**Background**

Laboratories that extract DNA, RNA or proteins must first break up tissue, seeds or cells. They do it by shaking closed tubes that hold the sample and hard beads. We need a benchtop bead mill with two shaking arms, each holding a clamped tube adapter. We are a specialist maker and sell through dealers, who deliver, install and service it.

**Goals**

- Each arm takes 24 microcentrifuge tubes of 2 ml, or one rack of 96 microtubes. The adapters are part of the job.
- Payload: up to 0.8 kg an arm, both arms loaded alike.
- Frequency: 3 to 30 Hz, adjustable. Every tube moves at least 9 mm to each side of its middle position.
- A gloved hand loads and clamps the adapters without tools. A clamp must not loosen during a run.
- Opening the cover stops the drive without relying on software, within two seconds from full speed. The open cover stays up by itself.
- Spilled sample stays out of the drive. Chamber and controls can be wiped down.
- With equal loads the mill stays where it stands on the bench.

**Constraints**

- Volume: 800 a year.
- Size: at most 420 mm wide, 520 mm deep and 300 mm high; 600 mm high with the cover open.
- Mass: at most 32 kg with adapters; two people lift it.
- Supply: 100 to 240 V, 150 W continuous, through an IEC 60320 C14 inlet.
- Racks: ANSI/SLAS footprint, 127.76 x 85.48 mm, 49 mm high with tubes. The 2 ml tubes are 10.8 mm across and 40 mm long.
- It travels by ordinary carrier and must arrive ready to run.
- This is a premium instrument: long life comes before low cost, but cost still counts.
- We have an ordinary instrument maker's shop, with machining, sheet metal, painting and electronics assembly, and regular suppliers of castings, forgings, mouldings, extrusions, rubber, gears and motors.

**Design reasoning**

**What 30 Hz does to 0.8 kg**

I choose a stroke of 12.7 mm each way at the clamp. At 30 Hz the peak acceleration is 0.0127 x 188.5² = 451 m/s², or 46 g. The payload's centre lies 11.5 mm further out and moves 13.8 mm, so the payload alone pulls with 0.8 x 0.0138 x 188.5² = 392 N. With arm and clamp I allow 730 N on each arm. This reversing load, not the weight, sizes the drive.

**Two arms that cancel each other**

One arm with a fixed counterweight balances only one payload; between empty and full it would be wrong by 392 N. Two mirrored arms cancel each other's sideways pull whenever they are loaded alike, as the brief allows. The price is that a user must not run one arm full and the other empty.

The tubes could ride on linear slides, but these would need long slots in the chamber wall. I use arms that rock about vertical pivots, 35 mm behind the front plate's face. An arm swings 5.5 degrees each way, so at the wall it moves only about 3.4 mm, and a rubber lip can seal it.

The clamp's axis is 132 mm from the pivot. The rearmost microtubes sit at 112 mm and still move 112 x 5 / 52 = 10.8 mm. The adapters stand upright, with their upper front edges about 6 mm below the hood's roof.

**Fitting the drive under 300 mm**

A motor under the crank, driving it directly, would lift everything: its 85 mm body needs about 70 mm more height, and 266 becomes more than 330. It would also give only 0.38 N m. So the motor stands behind the crank, and a ribbed belt runs under the drive plate from an 80 mm pulley to a 120 mm flywheel. That gives 0.38 x 1.5 = 0.57 N m at the crank, with the motor at 2,700 of its 3,000 rpm.

I estimate 0.52 N m for friction and light beads at 30 Hz. Heavy 5 mm steel beads may take 0.63 N m at 25 Hz, above the rating but below the 0.85 peak, so such runs must be short. How short, and whether they reach 30 Hz at all, has to be worked out; a stronger motor may be needed.

**Crank, couplers and flywheel**

One shaft carries two eccentrics of 5 mm throw, 180 degrees apart. Couplers 72 mm long join them to tails 52 mm behind the pivots. With an estimated inertia of 0.0325 kg m² an arm needs 0.0325 x 3,420 rad/s² = 111 N m, so each coupler carries 111 / 0.052 = 2.14 kN.

Force and lever don't peak together, so each arm's inertia torque at the crank reaches 2,140 x 0.005 / 2 = 5.35 N m. The two add up to 10.7 N m to and fro, nearly twenty times what the motor gives. The flywheel supplies about 9.4 of it, through a press fit with 0.03 mm of interference; the key is a reserve.

The crank's ball bearings and the big ends have shields or seals that don't rub, because rubbing seals would eat much of the motor's torque. The small ends only rock, and have needles. The couplers are steel, like their bearings, and keep their fits when warm.

**Holding the pivots**

Coupler and arm push a pivot the same way, above its bearing. The right shaft, which has the higher coupler, bends with 2,140 x 0.0465 + 730 x 0.031 = 122 N m. In the 24.5 mm undercut that is about 85 MPa before the notch is counted. I use 42CrMo4 at 1,000 MPa, which bears roughly 400 in reversed bending, enough for a notch factor of 3, with rounded undercuts, and double-row taper roller bearings that are preloaded.

Three separate bearing blocks would pass these forces through the plate. One iron casting holds all three shafts instead, and two walls tie its barrels together, so the opposed forces meet in the iron. It sits on a 12 mm steel plate. The mass limit leaves room for this, and a heavy drive shakes less on its rubber mounts.

**A clamp that must not shake open**

A quick lever clamp would suit one stack length, but with their tubes in, the stacks measure about 64.4 and 66.5 mm over their bosses. A screw with a 20 mm stroke takes both. The handwheel turns a bronze nut and stays in place while the spindle slides. At 3 N m, with an effective friction radius of about 2.2 mm, it presses with 1.4 kN, against 392 N of payload inertia.

A spring-loaded pin drops into one of eight ratchet notches on the nut. It clicks over them on closing and blocks the way back. To open, the user lifts the knob and parks it with a quarter turn.

Yokes are aluminium to keep the arms light. A strong hand at 5 N m gives 2.3 kN, and the jaw's root then sees 2,300 x 29 / 1,056 = 63 MPa. The payload's shaking, 11.5 mm further out, adds up to 15 MPa, so the inside corners have 5 mm radii and the back is 18 mm thick. Its fatigue strength at the screw's bore has still to be worked out. Cast A356 would still work close to its fatigue limit if the wheels were always turned with 5 N m. The yokes are therefore milled from 7075-T73 plate, which bears about twice the alternating stress and, unlike T6, resists stress corrosion in a wet chamber. Forgings would do as well, but need dies.

**Wall, hood and stopping**

The front plate rides with the drive, so the arm seals see only the swing. Soft foam closes the gap to the casing. A curved shield on each arm covers its slot. One closed foil covers keys and displays.

The clear hood turns 144 degrees and rests on the roof past its balance point, so it needs no stay. Felt washers hold it on the way.

Two reed switches face magnets in the grip. One clears a latch that shuts the gate drivers off; the other carries their supply and the brake relay's. The relay puts the motor on three resistors. I estimate a stop in about a second.

**Making 800 a year**

- Housing, tray and hood have large curved shapes and repeat 800 times, so they are moulded, with 3 mm walls and 0.6 degrees of draft.
- Pan, panels and plates are laser cut and bent where needed, without press tools.
- The bearing housing is sand cast with 1.5 degrees of draft, then bored. Pads are investment cast, and only their working faces are machined.
- Shafts are turned and ground; rockers, yokes and adapters are milled.
- Motor, belt, bearings, mounts, 48 V supply, inlet and fan are bought.

**Wiring, assembly and service**

No wire enters an arm. Motor and sensor leads have slack where they leave the sprung plate.

The drive is built as a unit: bearings and pivot shafts, right rocker, crank with couplers, left rocker, flywheel, motor and belt, then the front plate. It is lowered onto the pan's mounts. The rear panel with its electrics follows, then housing and tray, which go down 4 mm forward and slide back onto the foam. Clamps and hood come last.

For carriage, two screws from below draw the drive's posts down 2 mm onto the pan; in use they are parked beside their holes. A cover underneath gives access to the belt, but the screws that hold its tension lie above the drive plate, inside the casing.

**Check against the brief**

- Tubes: met, 24 or 96 an arm. With only one lid of each kind the arms couldn't be loaded alike, so the two bases come with two lids of each kind, two tube holders and two sealing mats. The second lids and mat add 0.5 kg.
- Stroke: met, 10.8 mm at the worst tube, against 9.
- 3 to 30 Hz with 0.8 kg: to be tested, for even running at 3 Hz, motor heat and bearing life. The life must also be calculated, for running hours that the buyer has yet to name.
- Clamping: no tools needed, gloved use of the 14 mm lock knob to be tested; hold missed. The sums give 1.4 kN at 3 N m, but between two notches the nut could turn back by up to 45 degrees, or 0.19 mm of travel, before the pin stops it. Until then only friction keeps the clamp tight. The notches must lie closer together, so that a clamp that slips back by one still presses with well over 392 N; how close has to be found by measuring force against travel. With twice as many, the ramps would leave the 4 mm pin hardly anything to catch on, so pin and ramps have to be drawn anew. Jaw and pad carry a stack on lips 2.5 mm high. In the fully open clamp, 69 mm wide, either stack is too short to rest safely on both, so the pad must first be screwed in, by two turns for 24 tubes and one for 96.
- Stop within two seconds: about one by estimate, to be tested. Neither switch acts through software.
- Hood staying open: met, it lies 37 degrees past balance.
- Spills and wiping down: missed at the foam, the rest to be tested. The foam is squeezed least at the foot of its sides, by 0.9 mm, but the drive can move 1.5 mm before it is caught; there the foam must be thicker.
- Standing still: to be tested. The mounts resonate at about 12 Hz by estimate, inside the speed range; two rubber-sleeved posts catch the drive after 1.5 mm. The force left at the feet must be compared with their grip, and the mounts changed if it is too high.
- Size: met, 371 x 461 x 266 mm against 420 x 520 x 300, and about 520 mm high when open, against 600.
- Mass: 28.2 kg expected with adapters, to be weighed.
- Power: the supply takes 100 to 240 V, and the C14 inlet is rated for 250 V. 107 W at the crank leave 43 of the 150 W for losses and electronics; these must be summed, and the mains draw tested.
- Carriage: transport screws fitted, to be tested. Arriving ready to run is missed: the dealer must first park these screws. May this count as part of the installation?
- Cost: not costed.

One weak spot must go. The hood has switches but no lock, so it can be lifted while the arms run down; a solenoid lock must hold it shut until they stand, with a release for power cuts. Its place, its catch on the hood and the signal that the arms stand have to be worked out.

One weak spot stays open: the controller has no guard against reversed supply leads, and must get one at its power input.

To the buyer: the model that follows still lacks the hood's lock, the closer notches, the thicker foam and the guard against reversed leads. It can't be released until all four are put right.

design.py (build123d, millimetres) builds the pieces and their assembly, and ends with product, the parts list, where each made piece names the folder of its shop programs. Its other words: bodies: what moves as one, the first standing still; joins: how the copies of a body hold; joints: a tree, each at 0 in the pose drawn; stops: copies that meet at the end of a range; loops: pins that close a linkage; couples: gears, screws, belts and cables; springs: their two ends; cables: drawn only; order: each copy with the way it comes from, and how far; show: about six seconds of the product at work; beside: lies by the product; bends: pressed aside as the other moves; yearly: how many are made in a year; spec: the ratings, loads, sizes and flows of such a product; drives: what moves each axis; tools: tool points with their payload; tolerances: datums, sizes and fits that matter, by piece. Part 1 of 4:

FILE: design.py
"""Benchtop two-arm bead mill with its tube adapters. y = 0 is the chamber's rear wall."""

import math
from functools import cache

from build123d import *


# ---- Casing
WIDTH, DEPTH, HEIGHT = 371, 461, 266
CORNER_T = 6
HALF = WIDTH / 2 - CORNER_T
FRONT = -168
BACK = FRONT + DEPTH - 2 * CORNER_T
SKIRT_Z = 18
WALL = 3
DRAFT = 0.6
LEAN = math.tan(math.radians(DRAFT))
ROOF = ThreePointArc((FRONT, 206), (0, 237.5), (BACK, HEIGHT))  # roof and hood share this arc, in y and z
LEDGE_DROP = 41
UPPER_HALF = 171
EDGE_R, NOSE_R = 3, 14
VENT_Y, VENT_L, VENT_W, VENT_DROPS, VENT_SLOPE = 226, 68, 5, (17, 33), 4
FRONT_NOTCH_HALF, FRONT_NOTCH_Z = 121, 156
REAR_NOTCH_HALF, REAR_NOTCH_Z = 150, 232
CASE_SCREW_Z = 41
FRONT_SCREWS = [(x, 34) for x in (145, -145)]
REAR_SCREWS = [(x, z) for z in (CASE_SCREW_Z, 239) for x in (159, -159)]
CASE_INSERT = (5.6, 8, 1.2)  # headed brass inserts for the rear screws: hole, head, height of the head
CASE_SLIDE = 4  # housing and tray are lowered so far in front of their places, clear of the foam, and pushed back onto it
CLEAR = {3: 3.4, 4: 4.5, 5: 5.5, 6: 6.6, 8: 9}
CLINCH = {3: (4.2, 6.3, 1.5), 4: (5.4, 7.9, 2), 8: (10.5, 12.7, 5.5)}  # self-clinching nuts: hole, outside, height
SLEEVE_OD, SLEEVE_L = 6, 4  # steel spacers that carry a screw's force through plastic
PITCH = {3: 0.5, 4: 0.7, 5: 0.8, 6: 1, 8: 1.25, 12: 1.75}

TRAY_Z, TRAY_SLOPE = 53.5, 6.3  # the ledge that the hood shuts on: height at the wall, fall to the front
TRAY_GAP, STEP_IN, STEP_H, FLOOR_T = 0.3, 4.6, 7, 0.8
SCOOP_W, SCOOP_DEPTH = 120, 8
TRAY_BOSSES = [(x, y) for y in (-45, -115) for x in (95, -95)]
TRAY_BOSS_D, TRAY_PILOT, TRAY_PILOT_L, TRAY_CORE, RIB_T = 8, 3.3, 13, 4.6, 1.6
TRAY_RIB_X, TRAY_RIB_Z = (-140, -45, 45, 140), 36
SMALL_BOSS_D, SMALL_PILOT = 6, 2.3
TRAY_LIP_Y = 4  # the floor runs on through the wall, up to the front plate's gasket
LEAD_X, LEAD_Z = 108, 34  # way for the hood switches' leads

CORNER_Z, CORNER_H, CORNER_WEB = 3, 30, 4
FRONT_LEG, REAR_LEG, REAR_CORNER_R = 109, 98, 10
CORNER_POSTS, POST_D, POST_BORE, POST_SEAT = [(34, 62), (62, 34)], 20, 11, 4.5

# ---- Hood
HINGE_Y, HINGE_DROP = 65, 20.5
HOOD_GAP = 1
HOOD_OPEN = 144.4
LEVER_W, LEVER_T, LEVER_GAP = 37, 6, 0.8
LEVER_X = UPPER_HALF + LEVER_GAP
LEVER_END_Y, LEVER_END_SLANT, LEVER_END_R = -103, 13, 4
LEVER_SCREW_Y, LEVER_TAP = (-13, -85), 4.4
CAP_D, CAP_T, CAP_HOLE_D, CAP_HOLE_PITCH, CAP_HOLE_DEPTH = 36, 3, 3, 21, 2
HINGE_D, HINGE_STUD_L, WAVE_GAP, HINGE_SINK = 16, 12, 1.2, 0.3
STUD_RELIEF = (6.2, 2.5)  # diameter and width of a thread's relief
BUSH_D, FRICTION_D, FRICTION_T = 19, 34, 1
INSERT_D, INSERT_FLANGE_D, INSERT_FLANGE_T = 18, 24, 8.5
CUSHION_D, CUSHION_T = 12, 1.2
GRIP_W, GRIP_H, GRIP_END_H, GRIP_T, GRIP_WALL, GRIP_Z = 126, 30, 7, 6, 2.5, 36.5
GRIP_BOSSES = [(30, 16), (-30, 16)]
MAGNET_L, MAGNET_W, MAGNET_T, MAGNET_X, MAGNET_UP = 10, 5, 3, 45, 6  # one at each reed switch, its poles along the reed
BUMPER_X, BUMPER_L = 120, 16

# ---- Keypad, in its own plane
KEYPAD_Y, KEYPAD_W, KEYPAD_H = 27, 247, 41
KEYPAD_SINK, KEYPAD_T, FOIL_T = 1.3, 1, 0.3
PILLOW_H, PILLOW_SKIRT, PILLOW_TAPER = 0.5, 1, 55  # the foil is embossed over each key
DISPLAY_Y, DISPLAY_H = 8.5, 12.5
SMALL_DISPLAY_X, SMALL_DISPLAY_W = -102, 20
LARGE_DISPLAY_X, LARGE_DISPLAY_W = (-23, 60), 31
START_STOP_X, KEY_PITCH, KEY_Y, KEY_W, KEY_H = 101.5, 15.5, -9, 12.5, 9.5
KEYS = [(x + s * KEY_PITCH / 2, KEY_Y) for x in (SMALL_DISPLAY_X, *LARGE_DISPLAY_X, START_STOP_X) for s in (-1, 1)]
LAMPS = [(START_STOP_X + s * 4, 6.5) for s in (-1, 1)]
LAMP_D, LIGHT_PIPE_L = 3, 7
KEYPAD_POSTS = [(-80, 8), (-50, -9), (5, 8), (33, -9), (84, 8)]
POST_L, STANDOFF_D, BOARD_T = 8, 4.2, 1.6
DISPLAY_BOARD = (240, 46, 6)  # width, height, offset to the rear
RIBBON_AT = (20, 21)

# ---- Linkage
PIVOT_X, PIVOT_Y, AXIS_Z, REACH = 72, 43, 135, 132  # the reach keeps a clamped adapter 5 clear of the hood's sloping roof
TAIL, THROW, COUPLER_L = 52, 5, 72
CRANK_Y = PIVOT_Y + TAIL
CRANK_ANGLE = 42
ARM_W, ARM_H, ARM_NECK_W, ARM_NECK_Y, HUB_D = 36, 24, 32, -64, 44
ARM_BORE_L, ARM_TAP = 13, 30  # the thread begins deep in the arm, so that the yoke's screw stretches over 26
DRUM_R, DRUM_ANGLE, WAIST_W, WAIST_Y, WAIST_R = 40, 36, 22, -49, 6.5  # the seal's side lips run on an arc about the pivot
TONGUE_W, TONGUE_T, TONGUE_ROOT, TONGUE_R, EYE_D, EYE_H = 32, 12, 22, 5, 24, 2.5
SHIELD_W, SHIELD_H, SHIELD_R, SHIELD_BACK, SHIELD_WALL = 62, 36, 70, -44, 2
OPENING_W, OPENING_H, SLOT_W, SLOT_H, SEAL_T, OPENING_SCREW_X = 78, 37, 52, 28, 1, 32
SEAL_GAP, SEAL_GRIP = 0.8, 0.3  # the thickness that the rubber is squeezed to, and how far a lip is drawn into the arm

# ---- Clamp, along its own axis from the arm's centre line outward. It is sized for 2300 N, which 5 N m at the greased handwheel give.
JAW_D, THROAT, YOKE_BACK_T = 44, 34, 12
JAW_X1, JAW_TIP_T, BOSS_X0, BOSS_X1 = -38, 5, 41, 53
JAW_X0, ROOT_R = JAW_X1 - 12, 5  # the jaw's root is as thick as the boss, and both inside corners are well rounded, for a yoke that lasts
YOKE_RIB_T = 6  # a rib with sloping flanks lies behind the whole back and both corners
YOKE_REAR = THROAT + YOKE_BACK_T + YOKE_RIB_T
SEAT_D, SEAT_FLOOR_D, SEAT_DEPTH, LIP_D, LIP_H = 37.5, 35.4, 1.5, 38.5, 2.5
YOKE_SCREW_SINK, YOKE_SCREW_BORE, YOKE_SCREW_L, YOKE_WASHER = 6.6, 15.5, 40, (8.4, 15, 1.6)
DOWEL_D, DOWEL_L, YOKE_DOWELS = 4, 12, [(11, -7), (-11, -7)]
PAD_T, PAD_BACK, PAD_PLAY, PAD_TRAVEL = 8, 38.5, 0.5, 19.5  # play and travel make a stroke of 20
TAB_W, TAB_PLAY, TAB_CHAMFER = 38, 0.6, 3  # the pad's tab, as cast, slides on the yoke's milled back and keeps it from turning; its chamfer clears the corner
SPINDLE_D, SPINDLE_PITCH, SPINDLE_L, SPINDLE_TAP, SPIGOT_D, SPIGOT_L = 12, 1.5, 32, 11, 10, 4.6
SLEEVE_D, SLEEVE_FLANGE_D, SLEEVE_FLANGE_T, SLEEVE_END, SLEEVE_BORE, THRUST_T = 30, 36, 2, 67, 15.6, 1
SLEEVE_WASHER, CLIP_20 = (21, 37, 3), (19, 1.3, 1.2)  # ISO 7089 and DIN 471: they keep the sleeve in the yoke
WHEEL_SEAT_D, WHEEL_SEAT_FLATS, WHEEL_FLOAT = 20, 18, 0.2
BEAD_X, BEAD_L, BEAD_D = 58.7, 2, 19.2  # the groove that the handwheel's bead snaps into
NOTCHES, NOTCH_W, NOTCH_R, NOTCH_FROM, RAMP_R = 8, 4.4, 13, 44.5, 13.2  # ratchet teeth: the pin clicks over them as the clamp shuts
WHEEL_D, WHEEL_RIM, WHEEL_DOME, WHEEL_WALL, WHEEL_GAP, WHEEL_EYE, WHEEL_FLUTES = 51, 14, 6, 2.5, 0.8, 10.5, 12
LOCK_X, LOCK_SEAT_Z, LOCK_LIFT = 47.5, 25, 4
LOCK_PAD_D, LOCK_PAD_FOOT_D, LOCK_PAD_H = 14, 28, 9
LOCK_BODY_D, LOCK_BODY_H, LOCK_FLATS, KNOB_D, KNOB_NECK_D, KNOB_FLARE, KNOB_H, KNOB_T = 11, 11, 10, 14, 6, 2, 14.5, 2.5
BLADE_D, BLADE_W, LOCK_SLOT_W, LOCK_SLOT, LOCK_REST = 9, 5, 5.2, 3.5, 0.7  # lifted and given a quarter turn, the knob's blade parks in a shallow rest
LOCK_THREAD, LOCK_THREAD_L, LOCK_BORE, LOCK_ROOF = 8, 9.5, 5.6, 1.5  # M8 x 1
LOCK_RELIEF = (6.9, 1.5)
LOCK_TIP_D, LOCK_TIP_Z, LOCK_TIP_L, LOCK_COLLAR_L, LOCK_STEM_D, LOCK_STEM_IN = 4, 13.3, 2.7, 3, 3, 6
SPRING_D, SPRING_WIRE, SPRING_COILS, SPRING_FREE = 5.2, 0.5, 7, 20
KNOB_TAP, KNOB_FLOOR, LOCK_DOG_D = 7.5, 8.5, 2.2  # the stem's dog point is drawn tight on the flat floor of the knob's hole
STOP_WASHER = (5.3, 15, 1.2)

# ---- Adapters
RACK_L, RACK_W, RACK_R, RACK_H, RACK_PITCH, RACK_TUBES_H = 127.76, 85.48, 3.18, 28, 9, 49  # ANSI/SLAS 1 and 4
RACK_ROWS, MICROTUBE_D, MICROTUBE_BORE, MAT_T = (12, 8), 8.1, 6.7, 1.5
ADAPTER_L, ADAPTER_W, ADAPTER_FLOOR, LID_24_FLOOR, RACK_PLAY = 132, 90, 3.5, 7.5, 0.6
ADAPTER_BASE_T, LID_24_T, LID_96_T = 12, 20, 25
ADAPTER_BOSS_D, ADAPTER_BOSS_H, ADAPTER_CHAMFER = 36, 4.5, 0.7  # the boss has 0.2 of play in a seat's cone; the outer face's chamfer clears the yoke's corner
# An adapter goes into its clamp only upright: the long edge next to its boss is the flat that clocks it on the yoke's back.
ADAPTER_PLAY = 0.5
ADAPTER_BOSS_EDGE = THROAT - ADAPTER_PLAY
POCKET_R = 3.5
BASE_POCKET_R = 1.5  # takes the sharpest corner that ANSI/SLAS 1 allows, R1.58
NEST_L, NEST_W, NEST_DEPTH, NEST_LEAD_IN = 108.4, 72.4, 6, 1  # the 96 lid is located on the tubes' heads
HOLDER_H, HOLDER_BASE, HOLDER_GROOVE = 42, 11, 20
HOLDER_SLOT_L, HOLDER_SLOT_W, HOLDER_SLOT_DEPTH = 120, 14, 38  # hollows between the rows, from below
TUBE_D, TUBE_L, TUBE_HOLE, TUBE_HOLE_DEPTH, TUBE_PITCH, TUBE_ROW = 10.8, 40, 11, 39, 15, 30  # 2 ml microcentrifuge tube
TUBE_RIM_D, TUBES_ALONG, TUBES_ACROSS = 13, 8, 3

# ---- Chassis
SHEET_T, BEND_R = 2, 2
PAN_T, PAN_BEND_R = 3, 3
PAN_Z, PAN_HALF, PAN_FRONT = 18, 174, -155
PAN_TOP = PAN_Z + PAN_T
PAN_FLANGE_H, PAN_SIDE_Y, PAN_REAR_HALF = 31, (-145, 270), 147  # the side flanges are the beams between the feet; under the tray they fall with its ledge
PAN_VENTS, PAN_VENT_L, PAN_VENT_W, PAN_VENT_PITCH, PAN_VENT_AT = 7, 30, 5, 12, (140, 166)
PANEL_HALF, PANEL_Z0, PANEL_Z1 = 166, 34, 246  # the rear panel lies on the outside of the rear wall
PANEL_SCREWS = [(x, CASE_SCREW_Z) for x in (70, -70)]
BULKHEAD_Y, BULKHEAD_HALF, BULKHEAD_TOP, BULKHEAD_FOOT_Y = 3.4, 160, 42, 23
BULKHEAD_SCREWS = [(x, 16) for x in (90, 0, -90)]
GROMMET_D, GROMMET_BORE = 10, 7
HATCH_Y, HATCH_W, HATCH_L, HATCH_LAP = 145.5, 134, 233, (17, 7)  # the opening under belt and wheels, and how far its cover laps in x and y
HATCH_SCREWS = [(x, y) for y in (60, 200) for x in (76, -76)]
REED_Y, REED_L, REED_SPAN, REED_H, REED_OFFSET, REED_POST_L = -149, 23, 14, 6, 7, 15
REED_POSTS = [(x + s * REED_SPAN / 2, REED_Y) for x in (MAGNET_X, -MAGNET_X) for s in (1, -1)]
CLIP_BASE, LEAD_CLIP, RIBBON_CLIP = 1.5, (7, 4), (22, 3)  # the clips' windows
LEAD_CLIPS, RIBBON_CLIP_Y = [(LEAD_X, -85), (LEAD_X, 105)], 150

# ---- Drive. At 30 Hz with a full adapter each coupler carries 2140 N at most, and each arm's inertia is 730 N at most.
ISOLATOR_D, ISOLATOR_H, ISOLATOR_HOLE = 30, 25, 8.4
ISOLATORS = [(s * x, y) for x, y in ((134, 42), (98, 243)) for s in (1, -1)]
SNUBBERS, SNUBBER_POST_D, SNUBBER_D, SNUBBER_GAP = [(s * 126, 80) for s in (1, -1)], 16, 22, 1.5  # they catch the drive at resonance, or with unequal loads
# For transport two screws from below draw the drive's posts down onto the pan. In use they are parked in nuts beside their holes.
TRANSPORT_LOCKS, PARKING_NUTS = [(s * 132, 108) for s in (1, -1)], [(s * 154, 86) for s in (1, -1)]
TRANSPORT_POST_L, TRANSPORT_POST_FLATS, TRANSPORT_STUD_L, POST_TAP = 23, 17, 10, 14
PLATE_Z, PLATE_T = PAN_TOP + ISOLATOR_H, 12
PLATE_FRONT, PLATE_KNEE, PLATE_BACK, PLATE_HALF, PLATE_BACK_HALF, PLATE_NOTCH, PLATE_R = 10, 75, 262, 150, 114, 45, 12
PLATE_WINDOWS, PLATE_WINDOW, PIVOT_HOLE_D = [(s * 84, 137) for s in (1, -1)], (56, 60), 40
# The front plate and the arms' seals ride on the drive; a soft foam frame closes the gap to the casing.
PLATE_FACE_Y, FRONT_PLATE_HALF, FRONT_PLATE_Z = PLATE_FRONT - SHEET_T, 135, (44, 168)
FRONT_PLATE_SCREWS, FRONT_PLATE_DOWELS, EDGE_TAP, EDGE_REAM = [(x, 51) for x in (118, 20, -20, -118)], [(x, 51) for x in (128, -128)], 10, 9
DOWEL_HOLE_D, DOWEL_SLOT_W, DOWEL_SLOT_L = DOWEL_D + 0.04, DOWEL_D + 0.1, 5  # the right dowel's hole places the front plate; the left one's slot only keeps it level
FOAM_HALF, FOAM_Z, FOAM_W, FOAM_T = 132, (56, 166), 9, 5.5
PLATE_EARTH = (-105, 195)
MAIN_BEARING, BIG_END, SMALL_END = (20, 28.6, 47, 14), (35, 41.5, 55, 10), (17, 22, 30, 14)  # bore, inner ring, outside, width
NEEDLE_RING_W = 13  # a small end only rocks, and has needles; its outer ring is narrower than the inner one, and free to find its height
PIVOT_BEARING = (25, 36, 52, 43)  # two rows of taper rollers, which bear rocking under a load that reverses
# One casting holds all three shafts. Two walls tie its barrels together up to their tops, so that the two sides' forces meet there and not in the drive plate.
CRANK_BARREL_D, BARREL_H, BARREL_LIP, BARREL_LIP_D, PILOT_D = 62, 63, 3, 40, 58
PIVOT_BARREL_D, PIVOT_LIP_D, PIVOT_FLAT = 67, 46, 32  # the flat clears the front plate
TIE_Y, TIE_SPAN, TIE_T, TIE_R = 42, 48, 10, 9  # the walls' middle, the width over both, each one's thickness at the foot, and the fillets to the barrels
CAST_DRAFT, CAST_R, CAST_ROOT_R, CAST_EDGE_R = 1.5, 6, 3, 1.5
FOOT_T, FOOT_RIM, LOBE_R, SPOT_D, SPOT_DEPTH = 11.5, 5, 11, 16, 1.5
PIVOT_BOLT_R, PIVOT_BOLT_ANGLES, CRANK_BOLT_R, TIE_BOLT_X = 45, (-20, 90), 43, 20
FOOT_DOWEL_D, FOOT_DOWEL_L = 6, 20
SPACER_L, INNER_SPACER_D, OUTER_SPACER_BORE, SPACER_COLLAR_L = 27, 26, 41, 5
PIVOTS, CRANK_AT = [(s * PIVOT_X, PIVOT_Y) for s in (1, -1)], (0, CRANK_Y)
BEARING_TOP = BARREL_LIP + 2 * MAIN_BEARING[3] + SPACER_L
PIVOT_LIP = BEARING_TOP - PIVOT_BEARING[3]
CLIP_47, CLIP_52, CLIP_55, CLIP_35 = (49.5, 1.85, 1.75), (55, 2.15, 2), (58, 2.15, 2), (33, 1.6, 1.5)  # DIN 472 and 471: groove diameter, groove width, clip
CLIP_30 = (31, 1.3, 1.2)  # snap ring SB 30
LOCKNUT_D, LOCKNUT_T, LOCKNUT_PITCH, SHAFT_THREAD_L = 38, 7, 1.5, 12  # KM5, M25 x 1.5
SHAFT_RELIEF, PIN_RELIEF = (22.7, 3), (9.4, 4)  # DIN 76: diameter, width
UNDERCUT_R, UNDERCUT_DEPTH, UNDERCUT_FLOOR, UNDERCUT_W = 1, 0.25, 1.6, 2.5  # DIN 509 form E, at both shoulders of a pivot shaft
THICK_WASHER, PIVOT_TAP = (13, 35, 5), 28  # DIN 6340, M12
COLLAR_D, CRANK_COLLAR_D, CHEEK_D, ECCENTRIC_LAND = 34, 24, 41, 2.5
COUPLER_T, COUPLER_LIP, COUPLER_W, BIG_END_D, SMALL_END_D = 18, 1.5, 20, 67, 42
PIN_HEAD_D, PIN_HEAD_H, PIN_FLATS, PIN_FLATS_H, PIN_THREAD, PIN_THREAD_L = 23, 11, 19, 8, 12, 22  # the flats stand clear of the coupler
FLYWHEEL_D, PULLEY_D, WHEEL_Z, WHEEL_T, RECESS_D, RECESS_DEPTH = 120, 80, 28, 14, 26, 6.5
PULLEY_HUB_D, END_WASHER_D, END_WASHER_T = 32, 25, 3
# The flywheel passes the arms' inertia, 9.4 N m to and fro. It is pressed on, H7/s6, which carries 40 N m at the least; the key is a reserve.
FLYWHEEL_BORE, FLYWHEEL_PRESS, FLYWHEEL_HUB_D, HUB_NOSE_D, HUB_NOSE_H = 19, 0.03, 36, 28, 1  # the nose bears on the lower bearing's inner ring
FLYWHEEL_WASHER, FLYWHEEL_SCREW_L, FLYWHEEL_TAP = (8.4, 23, 4), 20, 18  # DIN 6340, M8
RIBS, RIB_PITCH, GROOVE_ANGLE, GROOVE_DEPTH, GROOVE_FLOOR, BELT_BACK = 4, 2.34, 40, 2.1, 0.4, 1.6  # ISO 9982 PJ
BELT_SPAN = 120.7  # belt 4 PJ 559
MOTOR_Y = CRANK_Y + BELT_SPAN
CRANK_KEY, MOTOR_KEY, KEY_L = (6, 4, 2.5, 1.6), (5, 5, 3, 2.3), 12  # DIN 6885, low and high form: width, height, depth in the shaft, depth in the hub
END_TAP = 15
SENSOR_R, SENSOR_ANGLE, SENSOR_L, SENSOR_GAP, COUNT_HOLES, COUNT_HOLE_D = 46, 30, 45, 1, 6, 10
MOTOR_W, MOTOR_L, MOTOR_FLANGE_T, MOTOR_PILOT_D, MOTOR_BOLT_R, MOTOR_SHAFT_D = 80, 85, 8, 70, 45, 14
BRACKET_W, BRACKET_L, BRACKET_T, BRACKET_SLOT = 150, 92, 6, 10
BRACKET_BOLTS = [(x, y) for y in (28, -28) for x in (61, -61)]

# ---- Electrics on the rear panel, in x and z
SUPPLY_AT, SUPPLY_SIZE = (-109, 176), (62, 103, 40)
SUPPLY_SCREWS = [(SUPPLY_AT[0] + x, SUPPLY_AT[1] + z) for z in (40, -40) for x in (22, -22)]
INLET_AT, INLET_CUT, INLET_SCREW_X = (-109, 92), (47, 28), 29
FAN_AT, FAN_W, FAN_T, FAN_HOLES = (0, 195), 60, 15, 50
FAN_SCREWS = [(FAN_AT[0] + x * FAN_HOLES / 2, FAN_AT[1] + z * FAN_HOLES / 2) for z in (1, -1) for x in (1, -1)]
GRILLE_SLOTS, GRILLE_PITCH, GRILLE_W = 7, 7, 4
EARTH_STUDS, LUG_REACH, LUG_H = [(-58, z) for z in (105, 125, 85)], 9, 10
CONTROLLER_AT, CONTROLLER_W, CONTROLLER_H = (96, 150), 104, 150
CONTROLLER_POSTS = [(x, y) for y in (70, 0, -70) for x in (47, -47)]
SOCKETS = {  # place of the middle on the controller, ways, pitch
    "power": ((-28, 67), 2, 3.96), "motor": ((-30, -67), 3, 3.96), "hall": ((-3, -68), 6, 2.5), "speed": ((13.5, -68), 3, 2.5),
    "right reed": ((25, -68), 2, 2.5), "left reed": ((35, -68), 2, 2.5), "fan": ((-8, 68), 2, 2.5), "display": ((22, 68), 8, 2.5)}

SIDES = (1, -1)  # right, left
ON_FLOOR = (Align.CENTER, Align.CENTER, Align.MIN)
HANGING = (Align.CENTER, Align.CENTER, Align.MAX)


def roof_z(y, drop=0):
    """Height of the roof's arc, or of one that lies drop inside it."""
    return ROOF.arc_center.Y + math.sqrt((ROOF.radius - drop) ** 2 - (y - ROOF.arc_center.X) ** 2)


def roof_plane(y):
    return Plane((0, y, roof_z(y)), x_dir=(1, 0, 0), z_dir=(0, y - ROOF.arc_center.X, roof_z(y) - ROOF.arc_center.Y))


def polar(r, angle):
    return r * math.cos(math.radians(angle)), r * math.sin(math.radians(angle))


def lean(z):
    """How far the casing's walls have drawn in at a height."""
    return (z - SKIRT_Z) * LEAN


HINGE_Z = roof_z(HINGE_Y, HINGE_DROP)
LEDGE_PLANE = Plane.XY.offset(TRAY_Z).rotated((TRAY_SLOPE, 0, 0))
KEYPAD_PLANE = roof_plane(KEYPAD_Y).offset(-KEYPAD_SINK)
GRIP_PLANE = Plane((0, FRONT + lean(GRIP_Z), GRIP_Z), x_dir=(1, 0, 0), z_dir=(0, -1, LEAN))
PANEL_PLANE = Plane((0, BACK + SHEET_T - lean(0), 0), x_dir=(1, 0, 0), z_dir=(0, -1, -LEAN))  # the rear panel's outside
LEVER_SCREWS = [(y, roof_z(y, HINGE_DROP)) for y in LEVER_SCREW_Y]


def drafted(half, y0, y1, radius, z0=SKIRT_Z, z1=HEIGHT + 5):
    """An upright block with the casing's draft; its plan is given at the skirt's height."""
    with BuildPart() as block:
        with BuildSketch(Plane.XY.offset(z0)):
            with Locations((0, (y0 + y1) / 2)):
                Rectangle(2 * (half - lean(z0)), y1 - y0 - 2 * lean(z0))
        extrude(amount=z1 - z0, taper=DRAFT)
        if radius:
            fillet([e for e in block.edges() if abs(e.tangent_at(0).Z) > 0.9], radius)
    return block.part


def under_roof(drop):
    """All that lies below an arc drop inside the roof's."""
    y0, y1 = FRONT - 30, BACK + 30
    with BuildPart() as below:
        with BuildSketch(Plane.YZ):
            with BuildLine():
                ThreePointArc(*[(y, roof_z(y, drop)) for y in (y0, 0, y1)])
                Polyline((y1, roof_z(y1, drop)), (y1, 0), (y0, 0), (y0, roof_z(y0, drop)))
            make_face()
        extrude(amount=WIDTH, both=True)
    return below.part


def turned(*points):
    """A body of revolution about z through corners (diameter, z), or (diameter, z, chamfer)."""
    with BuildPart() as body:
        with BuildSketch(Plane.XZ) as section:
            with BuildLine():
                Polyline(*[(p[0] / 2, p[1]) for p in points], close=True)
            make_face()
            for d, z, size in (p for p in points if len(p) == 3):
                chamfer(section.vertices().sort_by_distance((d / 2, z, 0))[0], size)
        revolve(axis=Axis.Z)
    return body.part


def ring(bore, outside, thickness):
    with BuildPart() as tube:
        with BuildSketch():
            Circle(outside / 2)
            Circle(bore / 2, mode=Mode.SUBTRACT)
        extrude(amount=thickness)
    return tube.part


# ---- Casing
def housing_body(inset):
    """The housing's outer shape, or the room that lies inset inside it."""
    z0, radius = SKIRT_Z - bool(inset), max(EDGE_R - inset, 1)
    with BuildPart() as body:
        for half, drop in ((UPPER_HALF + lean(HINGE_Z), 0), (HALF, LEDGE_DROP)):
            with BuildPart(mode=Mode.PRIVATE) as tier:
                add(drafted(half - inset, inset, BACK - inset, radius, z0))
                add(under_roof(drop + inset), mode=Mode.INTERSECT)
                fillet(tier.faces().sort_by(Axis.Z)[-1].edges(), radius * 0.7)
            add(tier.part)
    return body.part


def notch(half, top, y0, y1):
    """An opening in a wall, open downward, with draft."""
    with BuildPart() as opening:
        with BuildSketch(Plane.XZ.offset(-y1)):
            Polygon((-half - top * LEAN, 0), (half + top * LEAN, 0), (half, top), (-half, top), align=None)
        extrude(amount=y1 - y0)
    return opening.part


def housing_notches(reach=10):
    """The openings for front plate and rear panel; the front wall stands on the pan and straddles its flanges."""
    flanges = [notch(4, PAN_Z + PAN_FLANGE_H + 1, -reach, 10).moved(Pos(side * (PAN_HALF - 3), 0, 0)) for side in SIDES]
    return [notch(FRONT_NOTCH_HALF, FRONT_NOTCH_Z, -reach, 10), notch(PAN_HALF - 3, PAN_TOP, -reach, 10), *flanges, notch(REAR_NOTCH_HALF, REAR_NOTCH_Z, BACK - 10, BACK + reach)]


def side_openings(side, reach=20):
    """Vent slots and the hinge's hole in one side wall."""
    with BuildPart() as openings:
        with BuildSketch(Plane.YZ.offset(side * (UPPER_HALF - 2 * WALL))):
            with Locations(*[(VENT_Y, roof_z(VENT_Y, drop)) for drop in VENT_DROPS]):
                RectangleRounded(VENT_L, VENT_W, 1, rotation=VENT_SLOPE)
            with Locations((HINGE_Y, HINGE_Z)):
                Circle(INSERT_D / 2)
        extrude(amount=side * reach)
    return openings.part


@cache
def make_housing(drilled=True):
    with BuildPart() as housing:
        add(housing_body(0))
        add(housing_body(WALL), mode=Mode.SUBTRACT)
        add(housing_notches(), mode=Mode.SUBTRACT)
        add([side_openings(side) for side in SIDES], mode=Mode.SUBTRACT)
        with BuildSketch(KEYPAD_PLANE):
            RectangleRounded(KEYPAD_W + 1, KEYPAD_H + 1.2, 1.5)
        extrude(amount=WALL, dir=(0, 0, 1), mode=Mode.SUBTRACT)
        with BuildSketch(KEYPAD_PLANE):
            RectangleRounded(KEYPAD_W - 12, KEYPAD_H - 9, 2)
        extrude(amount=WALL, dir=(0, 0, -1), mode=Mode.SUBTRACT)
        if drilled:
            for plane, places, d in ((Plane.XZ, FRONT_SCREWS, CLEAR[4]), (PANEL_PLANE, REAR_SCREWS, CASE_INSERT[0])):
                with BuildSketch(plane):
                    with Locations(*places):
                        Circle(d / 2)
                extrude(amount=3 * WALL, both=True, mode=Mode.SUBTRACT)
    return housing.part


def nosed(inset, back, z0, z1):
    """The chamber's plan with its round front corners, drafted."""
    inset += lean(z0)
    with BuildPart() as block:
        with BuildSketch(Plane.XY.offset(z0)) as plan:
            with Locations((0, back)):
                Rectangle(2 * (HALF - inset), back - FRONT - inset, align=(Align.CENTER, Align.MAX))
            fillet(plan.vertices().group_by(Axis.Y)[0], NOSE_R - inset)
        extrude(amount=z1 - z0, taper=DRAFT)
    return block.part


def tray_body(inset):
    """The tray's outer shape, or its room, which is open to the rear."""
    z0, back = SKIRT_Z - bool(inset), 40 if inset else -TRAY_GAP
    with BuildPart() as step:
        add(nosed(STEP_IN + inset, back, z0, 2 * TRAY_Z))
        split(bisect_by=LEDGE_PLANE.offset(STEP_H - inset), keep=Keep.BOTTOM)
    with BuildPart() as body:
        add(nosed(inset, back, z0, 2 * TRAY_Z))
        split(bisect_by=LEDGE_PLANE.offset(-inset), keep=Keep.BOTTOM)
        add(step.part)
    return body.part


def scoop(grown):
    """The finger recess under the grip."""
    radius = (SCOOP_W ** 2 / 4 + SCOOP_DEPTH ** 2) / (2 * SCOOP_DEPTH)
    with BuildPart() as recess:
        with Locations((0, FRONT + SCOOP_DEPTH - radius, SKIRT_Z - 2)):
            Cone(radius + grown, radius + grown + TRAY_Z * LEAN, TRAY_Z, align=ON_FLOOR, rotation=(0, 0, -90))
    return recess.part


def tray_room():
    with BuildPart() as room:
        add(tray_body(WALL))
        add(scoop(WALL), mode=Mode.SUBTRACT)
    return room.part


def tray_pins():
    """The bosses are cored out from above, under the floor sheet."""
    with BuildPart() as pins:
        with Locations(*[(x, y, PAN_TOP + TRAY_PILOT_L) for x, y in TRAY_BOSSES]):
            Cone(TRAY_CORE / 2, TRAY_CORE / 2 + TRAY_Z * LEAN, TRAY_Z, align=ON_FLOOR)
    return pins.part


@cache
def make_tray():
    with BuildPart() as posts:
        with Locations(*[(x, y, PAN_TOP) for x, y in TRAY_BOSSES]):
            Cone(TRAY_BOSS_D / 2, TRAY_BOSS_D / 2 + TRAY_Z * LEAN, TRAY_Z, align=ON_FLOOR)
            Cone(TRAY_PILOT / 2, TRAY_PILOT / 2 - TRAY_PILOT_L * LEAN, TRAY_PILOT_L, align=ON_FLOOR, mode=Mode.SUBTRACT)
        with BuildSketch(Plane.XY.offset(TRAY_Z + 10)):
            with Locations(*[(x, (FRONT + 40) / 2 - 10) for x in TRAY_RIB_X]):
                Rectangle(RIB_T + 0.5, -FRONT - 40)
        extrude(amount=-(TRAY_Z + 10 - TRAY_RIB_Z), taper=DRAFT)
        split(bisect_by=LEDGE_PLANE.offset(STEP_H - WALL / 2), keep=Keep.BOTTOM)
    with BuildPart() as lip:
        with Locations((0, TRAY_LIP_Y, TRAY_Z)):
            Box(2 * FRONT_NOTCH_HALF, 2 * TRAY_LIP_Y, 2 * STEP_H, align=(Align.CENTER, Align.MAX, Align.MIN))
        split(bisect_by=LEDGE_PLANE.offset(STEP_H), keep=Keep.BOTTOM)
        split(bisect_by=LEDGE_PLANE.offset(STEP_H - WALL), keep=Keep.TOP)
    with BuildPart() as tray:
        add(tray_body(0))
        add([scoop(0), tray_room()], mode=Mode.SUBTRACT)
        add([posts.part, lip.part])
        add(tray_pins(), mode=Mode.SUBTRACT)
    return tray.part


def floor_outline():
    inset = STEP_IN + lean(TRAY_Z) + 0.1
    back, front = TRAY_LIP_Y + STEP_H * math.sin(math.radians(TRAY_SLOPE)), FRONT + inset
    radius = (SCOOP_W ** 2 / 4 + SCOOP_DEPTH ** 2) / (2 * SCOOP_DEPTH)
    with BuildSketch() as outline:
        with Locations((0, front)):
            Rectangle(2 * (HALF - inset), -front, align=(Align.CENTER, Align.MIN))
        fillet(outline.vertices().group_by(Axis.Y)[0], NOSE_R - STEP_IN)
        Rectangle(2 * FRONT_NOTCH_HALF, back, align=(Align.CENTER, Align.MIN))
        with Locations((0, FRONT + SCOOP_DEPTH - radius)):
            Circle(radius, mode=Mode.SUBTRACT)
    return outline.sketch


def make_floor_sheet():
    with BuildPart() as sheet:
        extrude(floor_outline(), amount=FLOOR_T)
    return sheet.part


@cache
def corner(leg, radius):
    """A corner piece that stands round its origin, its legs along +x and +y."""
    inner, web = CORNER_T - 0.2, leg - 14
    with BuildPart() as piece:
        with BuildSketch(Plane.XY.offset(CORNER_Z)) as band:
            Polygon((0, 0), (leg, 0), (leg, inner), (inner, inner), (inner, leg), (0, leg), align=None)
            fillet(band.vertices().sort_by_distance((0, 0, 0))[0], radius)
            fillet(band.vertices().sort_by_distance((inner, inner, 0))[0], max(radius - CORNER_T - 1, 2))
            fillet([v for v in band.vertices() if max(v.X, v.Y) > leg - 1], 2)
        extrude(amount=CORNER_H, taper=DRAFT)
        fillet(piece.faces().sort_by(Axis.Z)[-1].edges(), 1.2)
        with BuildSketch(Plane.XY.offset(CORNER_Z)) as plan:
            Polygon((3, 3), (web, 3), (web, 42), (42, web), (3, web), align=None)
            fillet(plan.vertices().sort_by_distance((0, 0, 0))[0], radius - 3)
        extrude(amount=CORNER_WEB, taper=DRAFT)
        with Locations(*[(x, y, CORNER_Z) for x, y in CORNER_POSTS]):
            Cone(POST_D / 2, POST_D / 2 - 0.3, PAN_Z - CORNER_Z, align=ON_FLOOR)
            Cone(POST_D / 2 - 0.3, POST_D / 2, CORNER_Z, align=HANGING)
        with Locations(*CORNER_POSTS):
            Cone(POST_BORE / 2, POST_BORE / 2 - 0.3, PAN_Z - POST_SEAT, align=ON_FLOOR, mode=Mode.SUBTRACT)
            Cone(SLEEVE_OD / 2 + 0.25, SLEEVE_OD / 2, PAN_Z, align=ON_FLOOR, mode=Mode.SUBTRACT)
    return piece.part


def make_front_corner():
    return corner(FRONT_LEG, NOSE_R + CORNER_T)


def make_rear_corner():
    return corner(REAR_LEG, REAR_CORNER_R)


# ---- Hood
def lever_band(grown, back):
    """The side view of a lever from y = back to its slanted front end, grown all round."""
    low = HINGE_DROP + LEVER_W / 2 + grown
    end = Plane.XY.shift_origin((LEVER_END_Y, roof_z(LEVER_END_Y, HINGE_DROP), 0)).rotated((0, 0, LEVER_END_SLANT))
    high, y0 = (HINGE_DROP - LEVER_W / 2 if not grown else -10), LEVER_END_Y - 30
    with BuildSketch() as band:
        with BuildLine():
            upper = ThreePointArc(*[(y, roof_z(y, high)) for y in (y0, 0.3 * y0, back)])
            lower = ThreePointArc(*[(y, roof_z(y, low)) for y in (y0, 0.3 * y0, back)])
            Line(upper @ 0, lower @ 0)
            Line(upper @ 1, lower @ 1)
        make_face()
        with Locations(end.location * Pos(-grown, 0)):
            Rectangle(100, 200, align=(Align.MAX, Align.CENTER), mode=Mode.SUBTRACT)
        fillet(band.vertices().sort_by(Axis.Y)[0], LEVER_END_R + grown)
    return band.sketch


def hood_body(inset):
    """The hood's outer shape, or the room that lies inset inside it; both run on past its rims."""
    with BuildPart() as rebates:
        extrude(Plane.YZ * lever_band(HOOD_GAP + inset, 30), amount=WIDTH, both=True)
        add(drafted(UPPER_HALF + lean(HINGE_Z - 30) - inset, FRONT, BACK, 0, z1=HEIGHT + 20), mode=Mode.SUBTRACT)
    with BuildPart() as body:
        add(nosed(inset, 20, SKIRT_Z, HEIGHT))
        add(under_roof(inset), mode=Mode.INTERSECT)
        add(rebates.part, mode=Mode.SUBTRACT)
        top = max(body.faces(), key=lambda face: face.area * (face.center().Z > HINGE_Z - 20))
        if not inset:
            fillet([e for e in top.edges() if e.center().Y < 10], 1.5)
    return body.part


HOOD_REAR = Plane((0, -HOOD_GAP, SKIRT_Z), x_dir=(1, 0, 0), z_dir=(0, 1, -LEAN))


@cache
def make_hood(drilled=True):
    with BuildPart() as hood:
        add(hood_body(0))
        add(hood_body(WALL), mode=Mode.SUBTRACT)
        split(bisect_by=LEDGE_PLANE.offset(HOOD_GAP), keep=Keep.TOP)
        split(bisect_by=HOOD_REAR, keep=Keep.BOTTOM)
        if drilled:
            with BuildSketch(Plane.YZ):
                with Locations(*LEVER_SCREWS):
                    Circle(SLEEVE_OD / 2 + 0.1)
            extrude(amount=WIDTH, both=True, mode=Mode.SUBTRACT)
            with BuildSketch(GRIP_PLANE):
                with Locations(*GRIP_BOSSES):
                    Circle(SMALL_BOSS_D / 2 + 0.1)
            extrude(amount=2 * WALL, both=True, mode=Mode.SUBTRACT)
    return hood.part


def lever_outline():
    """About the hinge, y of the machine along x."""
    with BuildSketch() as outline:
        add(lever_band(0, HINGE_Y).moved(Pos(-HINGE_Y, -HINGE_Z)))
        Circle(LEVER_W / 2 + 0.1)
    return outline.sketch


LEVER_HOLES = [(y - HINGE_Y, z - HINGE_Z) for y, z in LEVER_SCREWS]


def make_right_lever():
    """z = 0 is the face toward the hood."""
    with BuildPart() as lever:
        extrude(lever_outline(), amount=LEVER_T, dir=(0, 0, 1))
        Cylinder(BUSH_D / 2, LEVER_T, align=ON_FLOOR, mode=Mode.SUBTRACT)
        with Locations(*LEVER_HOLES):
            Cylinder(3 / 2, LEVER_TAP, align=ON_FLOOR, mode=Mode.SUBTRACT)
            Cylinder((3 - PITCH[3]) / 2, LEVER_TAP + 0.8, align=ON_FLOOR, mode=Mode.SUBTRACT)
    return lever.part


def make_left_lever():
    with BuildPart() as lever:
        add(mirror(make_right_lever(), Plane.YZ, mode=Mode.PRIVATE))
    return lever.part


HINGE_SHOULDER_L = HINGE_SINK + LEVER_GAP + LEVER_T + WAVE_GAP
INSERT_NECK = WALL - HINGE_SINK + 0.1


def make_lever_bush():
    return turned((HINGE_D, 0, 0.3), (BUSH_D + 0.08, 0, 0.3), (BUSH_D + 0.08, LEVER_T - 0.2, 0.3), (HINGE_D, LEVER_T - 0.2, 0.3))


def make_friction_washer():
    return ring(HINGE_D + 0.4, FRICTION_D, FRICTION_T)


def make_hinge_insert():
    """z = 0 is the face that the cap's shoulder seats on; the neck is knurled."""
    back, neck = -INSERT_NECK - INSERT_FLANGE_T, INSERT_D + 0.08
    return turned((8, 0), (neck, 0, 0.3), (neck, -INSERT_NECK), (INSERT_FLANGE_D, -INSERT_NECK), (INSERT_FLANGE_D, back, 0.5), (8, back))


def make_pivot_cap():
    """z = 0 is the shoulder that seats on the insert."""
    top, journal, (relief, run_out) = HINGE_SHOULDER_L + CAP_T, HINGE_D - 0.2, STUD_RELIEF
    with BuildPart() as cap:
        add(turned((0, -HINGE_STUD_L), (8, -HINGE_STUD_L, 0.8), (8, -run_out), (relief, -run_out), (relief, 0), (journal, 0, 0.3), (journal, HINGE_SHOULDER_L),
                   (CAP_D, HINGE_SHOULDER_L), (CAP_D, top, 0.6), (0, top)))
        with Locations(*[(s * CAP_HOLE_PITCH / 2, 0, top) for s in SIDES]):
            Cylinder(CAP_HOLE_D / 2, CAP_HOLE_DEPTH, align=HANGING, mode=Mode.SUBTRACT)
    return cap.part


def grip_outline(inset):
    with BuildSketch() as outline:
        with BuildLine():
            half, end = GRIP_W / 2 - inset, GRIP_END_H - inset / 3
            Polyline((-half, end), (-half, inset), (half, inset), (half, end))
            ThreePointArc((half, end), (0, GRIP_H - inset), (-half, end))
        make_face()
        if not inset:
            fillet(outline.vertices(), 2)
    return outline.sketch

def make_grip():
    """z = 0 lies on the hood."""
    depth = GRIP_T - GRIP_WALL
    with BuildPart() as grip:
        extrude(grip_outline(0), amount=GRIP_T, taper=2)
        fillet(grip.faces().sort_by(Axis.Z)[-1].edges(), 1.5)
        extrude(grip_outline(GRIP_WALL), amount=depth, taper=2, mode=Mode.SUBTRACT)
        with Locations(*[(x, y, depth) for x, y in GRIP_BOSSES]):
            Cone(SMALL_BOSS_D / 2 - 0.1, SMALL_BOSS_D / 2, depth + WALL - 0.1, align=HANGING)
            Cylinder(SMALL_PILOT / 2, depth + WALL, align=HANGING, mode=Mode.SUBTRACT)
        with Locations(*[(s * MAGNET_X, MAGNET_UP, depth) for s in SIDES]):
            Box(MAGNET_L + 3, MAGNET_W + 3, MAGNET_T, align=HANGING)
            Box(MAGNET_L + 0.4, MAGNET_W + 0.4, MAGNET_T, align=HANGING, mode=Mode.SUBTRACT)
    return grip.part


# ---- Keypad
def keypad_outline():
    with BuildSketch() as outline:
        RectangleRounded(KEYPAD_W, KEYPAD_H, 1)
        with Locations((SMALL_DISPLAY_X, DISPLAY_Y)):
            Rectangle(SMALL_DISPLAY_W + 0.5, DISPLAY_H + 0.5, mode=Mode.SUBTRACT)
        with Locations(*[(x, DISPLAY_Y) for x in LARGE_DISPLAY_X]):
            Rectangle(LARGE_DISPLAY_W + 0.5, DISPLAY_H + 0.5, mode=Mode.SUBTRACT)
        with Locations(*KEYS):
            RectangleRounded(KEY_W + 0.6, KEY_H + 0.6, 1.3, mode=Mode.SUBTRACT)
        with Locations(*LAMPS):
            Circle(LAMP_D / 2 + 0.05, mode=Mode.SUBTRACT)
    return outline.sketch


def make_keypad_plate():
    with BuildPart() as plate:
        extrude(keypad_outline(), amount=KEYPAD_T)
        with Locations(*KEYPAD_POSTS):
            Hole(STANDOFF_D / 2)
    return plate.part


def pillows(grown, z):
    with BuildPart() as raised:
        with BuildSketch(Plane.XY.offset(z)):
            with Locations(*KEYS):
                RectangleRounded(KEY_W + 2 * grown, KEY_H + 2 * grown, 1 + grown)
        extrude(amount=PILLOW_H, taper=PILLOW_TAPER)
    return raised.part


def make_keypad_foil():
    """One closed film over keys, displays and lamps, so that the panel can be wiped down."""
    with BuildPart() as foil:
        with BuildSketch():
            RectangleRounded(KEYPAD_W, KEYPAD_H, 1)
        extrude(amount=FOIL_T)
        add(pillows(PILLOW_SKIRT + FOIL_T / 3, FOIL_T))
        add(pillows(PILLOW_SKIRT, 0), mode=Mode.SUBTRACT)
    return foil.part


def make_display_board():
    width, height, offset = DISPLAY_BOARD
    with BuildPart() as board:
        with BuildSketch():
            with Locations((0, offset)):
                Rectangle(width, height)
            with Locations(*KEYPAD_POSTS):
                Circle(1.6, mode=Mode.SUBTRACT)
        extrude(amount=BOARD_T)
    return board.part


# ---- Arms and clamps
def make_rocker():
    """About its pivot; the arm points to -y, the tail to +y."""
    end = YOKE_REAR - REACH
    rim, ramp = polar(DRUM_R, DRUM_ANGLE - 90), WAIST_Y - (ARM_W - WAIST_W) / 2
    flank = [(WAIST_W / 2, -math.sqrt(DRUM_R ** 2 - WAIST_W ** 2 / 4)), (WAIST_W / 2, WAIST_Y), (ARM_W / 2, ramp), (ARM_W / 2, ARM_NECK_Y), (ARM_NECK_W / 2, ARM_NECK_Y), (ARM_NECK_W / 2, end)]
    with BuildPart() as rocker:
        with BuildSketch() as plan:
            Circle(HUB_D / 2)
            with BuildLine():
                Polyline(*flank)
                Polyline(*[(-x, y) for x, y in flank])
                Line(flank[-1], (-flank[-1][0], end))
                for side in SIDES:
                    RadiusArc((side * rim[0], rim[1]), (side * flank[0][0], flank[0][1]), side * DRUM_R)
                Polyline(rim, (HUB_D / 2 - 2, 0), (2 - HUB_D / 2, 0), (-rim[0], rim[1]))
            make_face()
            Rectangle(TONGUE_W, TAIL, align=(Align.CENTER, Align.MIN))
            with Locations((0, TAIL)):
                Circle(TONGUE_W / 2)
            fillet([v for v in plan.vertices() if abs(math.hypot(v.X, v.Y) - HUB_D / 2) < 0.01 and abs(v.Y) > 1], 10)
            fillet([v for v in plan.vertices() if abs(abs(v.X) - WAIST_W / 2) < 0.01], WAIST_R)
        extrude(amount=ARM_H / 2, both=True)
        with BuildSketch(Plane.YZ) as steps:
            with Locations(*[(TONGUE_ROOT, s * (TONGUE_T + ARM_H) / 2) for s in SIDES]):
                Rectangle(TAIL, ARM_H, align=(Align.MIN, Align.CENTER))
            fillet(steps.vertices().group_by(Axis.X)[0], TONGUE_R)
        extrude(amount=HUB_D, both=True, mode=Mode.SUBTRACT)
        with Locations((0, TAIL)):
            Cylinder(EYE_D / 2, TONGUE_T + 2 * EYE_H)
            Hole(SMALL_END[0] / 2)
        Hole(PIVOT_BEARING[0] / 2)
        for d, size in ((SMALL_END[0], 0.3), (PIVOT_BEARING[0], UNDERCUT_R)):
            chamfer([e for e in rocker.edges().filter_by(GeomType.CIRCLE) if e.is_closed and e.radius == d / 2], size)
        with Locations(Plane.XZ.offset(-end)):
            Hole(CLEAR[8] / 2, ARM_BORE_L)
            Hole(8 / 2, ARM_TAP)
            Hole(6.8 / 2, ARM_TAP + 3)
            with Locations(*YOKE_DOWELS):
                Hole(DOWEL_D / 2, DOWEL_L / 2 + 1)
    return rocker.part


SHIELD_L = REACH - YOKE_REAR + ARM_NECK_Y - SEAL_GAP  # from the arm's shoulder to the gasket


def shield_body(inset, back):
    """The shield's cap, or its room: a drafted block whose front is an arc about the pivot. z runs forward along the arm."""
    with BuildPart() as cap:
        with BuildSketch(Plane.XY.offset(back)):
            RectangleRounded(SHIELD_W - 2 * inset, SHIELD_H - 2 * inset, EDGE_R - inset)
        extrude(amount=SHIELD_R - back + 1, taper=1)
        Cylinder(SHIELD_R - inset, SHIELD_W, rotation=(90, 0, 0), mode=Mode.INTERSECT)
    return cap.part


def shield_bore():
    with BuildPart() as bore:
        with BuildSketch(Plane.XY.offset(-ARM_NECK_Y - 1)):
            Rectangle(ARM_NECK_W + 0.9, ARM_H + 0.9)
        extrude(amount=SHIELD_L + 1, taper=DRAFT)
    return bore.part


def make_arm_shield():
    with BuildPart() as shield:
        add(shield_body(0, -SHIELD_BACK))
        add(shield_body(SHIELD_WALL, -SHIELD_BACK), mode=Mode.SUBTRACT)
        with BuildSketch(Plane.XY.offset(-ARM_NECK_Y + 3)):
            RectangleRounded(ARM_NECK_W + 2 * SHIELD_WALL + 0.6, ARM_H + 2 * SHIELD_WALL + 0.6, SHIELD_WALL)
        extrude(amount=SHIELD_L - 3, taper=DRAFT)
        with BuildSketch(Plane.XY.offset(-ARM_NECK_Y + 3)):
            RectangleRounded(ARM_NECK_W + 2 * SHIELD_WALL + 0.6, ARM_H + 2 * SHIELD_WALL + 0.6, SHIELD_WALL)
        extrude(amount=-3, taper=DRAFT)
        add(shield_bore(), mode=Mode.SUBTRACT)
    return shield.part


def make_shield_gasket():
    with BuildPart() as gasket:
        with BuildSketch():
            RectangleRounded(ARM_NECK_W + 2 * SHIELD_WALL, ARM_H + 2 * SHIELD_WALL, SHIELD_WALL)
            RectangleRounded(ARM_NECK_W, ARM_H, 0.5, mode=Mode.SUBTRACT)
        extrude(amount=SEAL_T)
    return gasket.part


SLEEVE_SEAT_X = BOSS_X0 + 1
ALONG_CLAMP = Plane((0, 0, 0), x_dir=(0, 0, -1), z_dir=(1, 0, 0))  # x points down


def jaw_seat():
    """The centring seat for an adapter's boss or a jar, sunk below z = 0."""
    return turned((0, 0), (SEAT_D, 0), (SEAT_FLOOR_D, -SEAT_DEPTH), (0, -SEAT_DEPTH))


def jaw_lip():
    """The coned lip round the lower half of a jaw, on z = 0; it carries a boss and leads it into the seat."""
    with BuildPart() as lip:
        add(turned((SEAT_D, 0), (JAW_D, 0), (JAW_D, LIP_H), (LIP_D, LIP_H)))
        split(bisect_by=Plane.YZ, keep=Keep.TOP)
    return lip.part


def lock_pad():
    """The lock's seat flares into the boss, and bridges its tapped hole."""
    with BuildPart() as pad:
        with Locations((LOCK_X, 0, LOCK_SEAT_Z)):
            Cone(LOCK_PAD_FOOT_D / 2, LOCK_PAD_D / 2, LOCK_PAD_H, align=HANGING)
        split(bisect_by=Plane.YZ.offset(BOSS_X0), keep=Keep.TOP)
        split(bisect_by=Plane.YZ.offset(BOSS_X1), keep=Keep.BOTTOM)
    return pad.part


def yoke_body():
    """The right yoke before any bore: the clamp's axis is x, the arm lies toward +y."""
    with BuildPart() as yoke:
        with BuildSketch(Plane.YZ.offset(JAW_X0)):
            Circle(JAW_D / 2)
            Rectangle(YOKE_REAR, JAW_D, align=(Align.MIN, Align.CENTER))
        extrude(amount=BOSS_X1 - JAW_X0)
        chamfer(yoke.faces().sort_by(Axis.Y)[-1].edges(), YOKE_RIB_T)
        with BuildSketch() as throat:
            with Locations((JAW_X1, THROAT)):
                Rectangle(BOSS_X0 - JAW_X1, 2 * THROAT, align=(Align.MIN, Align.MAX))
            fillet(throat.vertices().group_by(Axis.Y)[-1], ROOT_R)
            Polygon((JAW_X0, THROAT - ROOT_R), (JAW_X0, -JAW_D / 2), (JAW_X1 - JAW_TIP_T, -JAW_D / 2), align=None)  # the jaw thins from its root
        extrude(amount=JAW_D, both=True, mode=Mode.SUBTRACT)
        add(ALONG_CLAMP.offset(JAW_X1) * jaw_lip())
        add(ALONG_CLAMP.offset(JAW_X1) * jaw_seat(), mode=Mode.SUBTRACT)
        add(lock_pad())
    return yoke.part


@cache
def make_right_yoke():
    with BuildPart() as yoke:
        add(yoke_body())
        add(ALONG_CLAMP * turned((0, BOSS_X0 - 1), (SLEEVE_FLANGE_D + 1, BOSS_X0 - 1), (SLEEVE_FLANGE_D + 1, SLEEVE_SEAT_X), (SLEEVE_D, SLEEVE_SEAT_X), (SLEEVE_D, BOSS_X1), (0, BOSS_X1)), mode=Mode.SUBTRACT)
        with Locations((LOCK_X, 0, 0)):
            Cylinder(LOCK_THREAD / 2, LOCK_SEAT_Z, align=ON_FLOOR, mode=Mode.SUBTRACT)
        with Locations(Plane.XZ.offset(-THROAT)):
            CounterBoreHole(CLEAR[8] / 2, YOKE_SCREW_BORE / 2, YOKE_SCREW_SINK, YOKE_REAR - THROAT)
        with BuildSketch(Plane.XZ.offset(-YOKE_REAR)):
            with Locations(*YOKE_DOWELS):
                Circle(DOWEL_D / 2 + 0.01)
        extrude(amount=DOWEL_L / 2, mode=Mode.SUBTRACT)
    return yoke.part


def make_left_yoke():
    with BuildPart() as yoke:
        add(mirror(make_right_yoke(), Plane.YZ, mode=Mode.PRIVATE))
    return yoke.part


SOCKET_L = SPIGOT_L + 0.2


def pad_body():
    """The left pressure pad before it is bored. z = 0 is its back, z points to the jaw, x down."""
    with BuildPart() as pad:
        with BuildSketch() as outline:
            Circle(JAW_D / 2)
            Rectangle(TAB_W, THROAT - TAB_PLAY, align=(Align.CENTER, Align.MIN))
            fillet([v for v in outline.vertices() if abs(abs(v.X) - TAB_W / 2) < 0.01], 2)
        extrude(amount=PAD_T)
        add(jaw_seat().moved(Pos(0, 0, PAD_T)), mode=Mode.SUBTRACT)
        add(jaw_lip().moved(Pos(0, 0, PAD_T)))
    return pad.part


def make_left_pad():
    with BuildPart() as pad:
        add(pad_body())
        split(bisect_by=Plane((0, THROAT - TAB_PLAY, TAB_CHAMFER), z_dir=(0, 1, -1)), keep=Keep.BOTTOM)
        add(turned((0, 0), (SPIGOT_D + 0.5, 0), (SPIGOT_D, 0.25), (SPIGOT_D, SOCKET_L), (0, SOCKET_L)), mode=Mode.SUBTRACT)
    return pad.part


def make_right_pad():
    with BuildPart() as pad:
        add(mirror(make_left_pad(), Plane.XZ, mode=Mode.PRIVATE))
    return pad.part


def make_spindle():
    """z = 0 is the shoulder on the pad's back; M12 x 1.5, left hand, above it."""
    with BuildPart() as spindle:
        add(turned((0, -SPIGOT_L), (SPIGOT_D + 0.04, -SPIGOT_L, 0.4), (SPIGOT_D + 0.04, 0), (SPINDLE_D, 0), (SPINDLE_D, SPINDLE_L, 1), (0, SPINDLE_L)))
        with Locations((0, 0, SPINDLE_L)):
            Hole(5 / 2, SPINDLE_TAP)
            Hole((5 - PITCH[5]) / 2, SPINDLE_TAP + 2)
    return spindle.part


SLEEVE_SHOULDER_X = SLEEVE_SEAT_X - THRUST_T
SLEEVE_X0 = SLEEVE_SHOULDER_X - SLEEVE_FLANGE_T
SLEEVE_FLOOR = PAD_BACK + SPINDLE_L - PAD_TRAVEL  # the stop washer meets it
WHEEL_X = BOSS_X1 + WHEEL_FLOAT
SLEEVE_CLIP_X = WHEEL_X + SLEEVE_WASHER[2]


def make_nut_sleeve():
    """z is measured along the clamp's axis. Each notch has a ramp on the flank that meets the pin when the wheel turns clockwise."""
    journal, seat, (groove, width, _) = SLEEVE_D - 0.06, WHEEL_SEAT_D - 0.04, CLIP_20
    with BuildPart() as sleeve:
        add(turned((SPINDLE_D, SLEEVE_X0), (SLEEVE_FLANGE_D, SLEEVE_X0, 0.3), (SLEEVE_FLANGE_D, SLEEVE_SHOULDER_X), (journal, SLEEVE_SHOULDER_X), (journal, WHEEL_X, 0.4),
                   (seat, WHEEL_X), (seat, SLEEVE_END, 0.8), (SLEEVE_BORE, SLEEVE_END), (SLEEVE_BORE, SLEEVE_FLOOR), (SPINDLE_D, SLEEVE_FLOOR)))
        for d, x, length in ((groove, SLEEVE_CLIP_X, width), (BEAD_D, BEAD_X, BEAD_L)):
            add(ring(d, SLEEVE_D, length).moved(Pos(0, 0, x)), mode=Mode.SUBTRACT)
        with BuildSketch(Plane.XY.offset(NOTCH_FROM)):
            with PolarLocations(NOTCH_R + 2, NOTCHES):
                SlotCenterToCenter(4, NOTCH_W)
            with PolarLocations(RAMP_R, NOTCHES):
                Rectangle(3, 8, align=Align.MIN)
        extrude(amount=WHEEL_X - NOTCH_FROM, mode=Mode.SUBTRACT)
        with BuildSketch(Plane.XY.offset(BEAD_X)):
            Circle(SLEEVE_D / 2)
            Rectangle(WHEEL_SEAT_FLATS, WHEEL_SEAT_FLATS, mode=Mode.SUBTRACT)
        extrude(amount=SLEEVE_END - BEAD_X, mode=Mode.SUBTRACT)
    return sleeve.part


def wheel_body(inset):
    """The handwheel's outer shape, or its room, from the rim's edge at z = 0."""
    r, top = WHEEL_D / 2 - inset, WHEEL_RIM + WHEEL_DOME - inset
    shoulder = (r - WHEEL_RIM * math.tan(math.radians(2)), WHEEL_RIM - inset)
    with BuildPart() as body:
        with BuildSketch(Plane.XZ) as section:
            with BuildLine():
                Polyline((2, top), (0, top), (0, 0), (r, 0), shoulder)
                TangentArc((2, top), shoulder, tangent=(1, 0))
            make_face()
            fillet(section.vertices().sort_by_distance((*shoulder, 0))[0], EDGE_R - inset)
        revolve(axis=Axis.Z)
    return body.part


def wheel_seat(d):
    with BuildSketch() as seat:
        Circle(d / 2)
        Rectangle(WHEEL_SEAT_FLATS + 0.05, WHEEL_SEAT_FLATS + 0.05, mode=Mode.INTERSECT)
    return seat.sketch


WHEEL_EDGE_X = WHEEL_X + WHEEL_GAP
HUB_MOUTH, HUB_BEAD, HUB_FLOOR = (x - WHEEL_EDGE_X for x in (BEAD_X + 0.1, BEAD_X + BEAD_L - 0.05, SLEEVE_END))
WHEEL_ROOM = PAD_BACK + PAD_PLAY + SPINDLE_L + STOP_WASHER[2] + 0.2 - WHEEL_EDGE_X  # the stop washer comes up to here
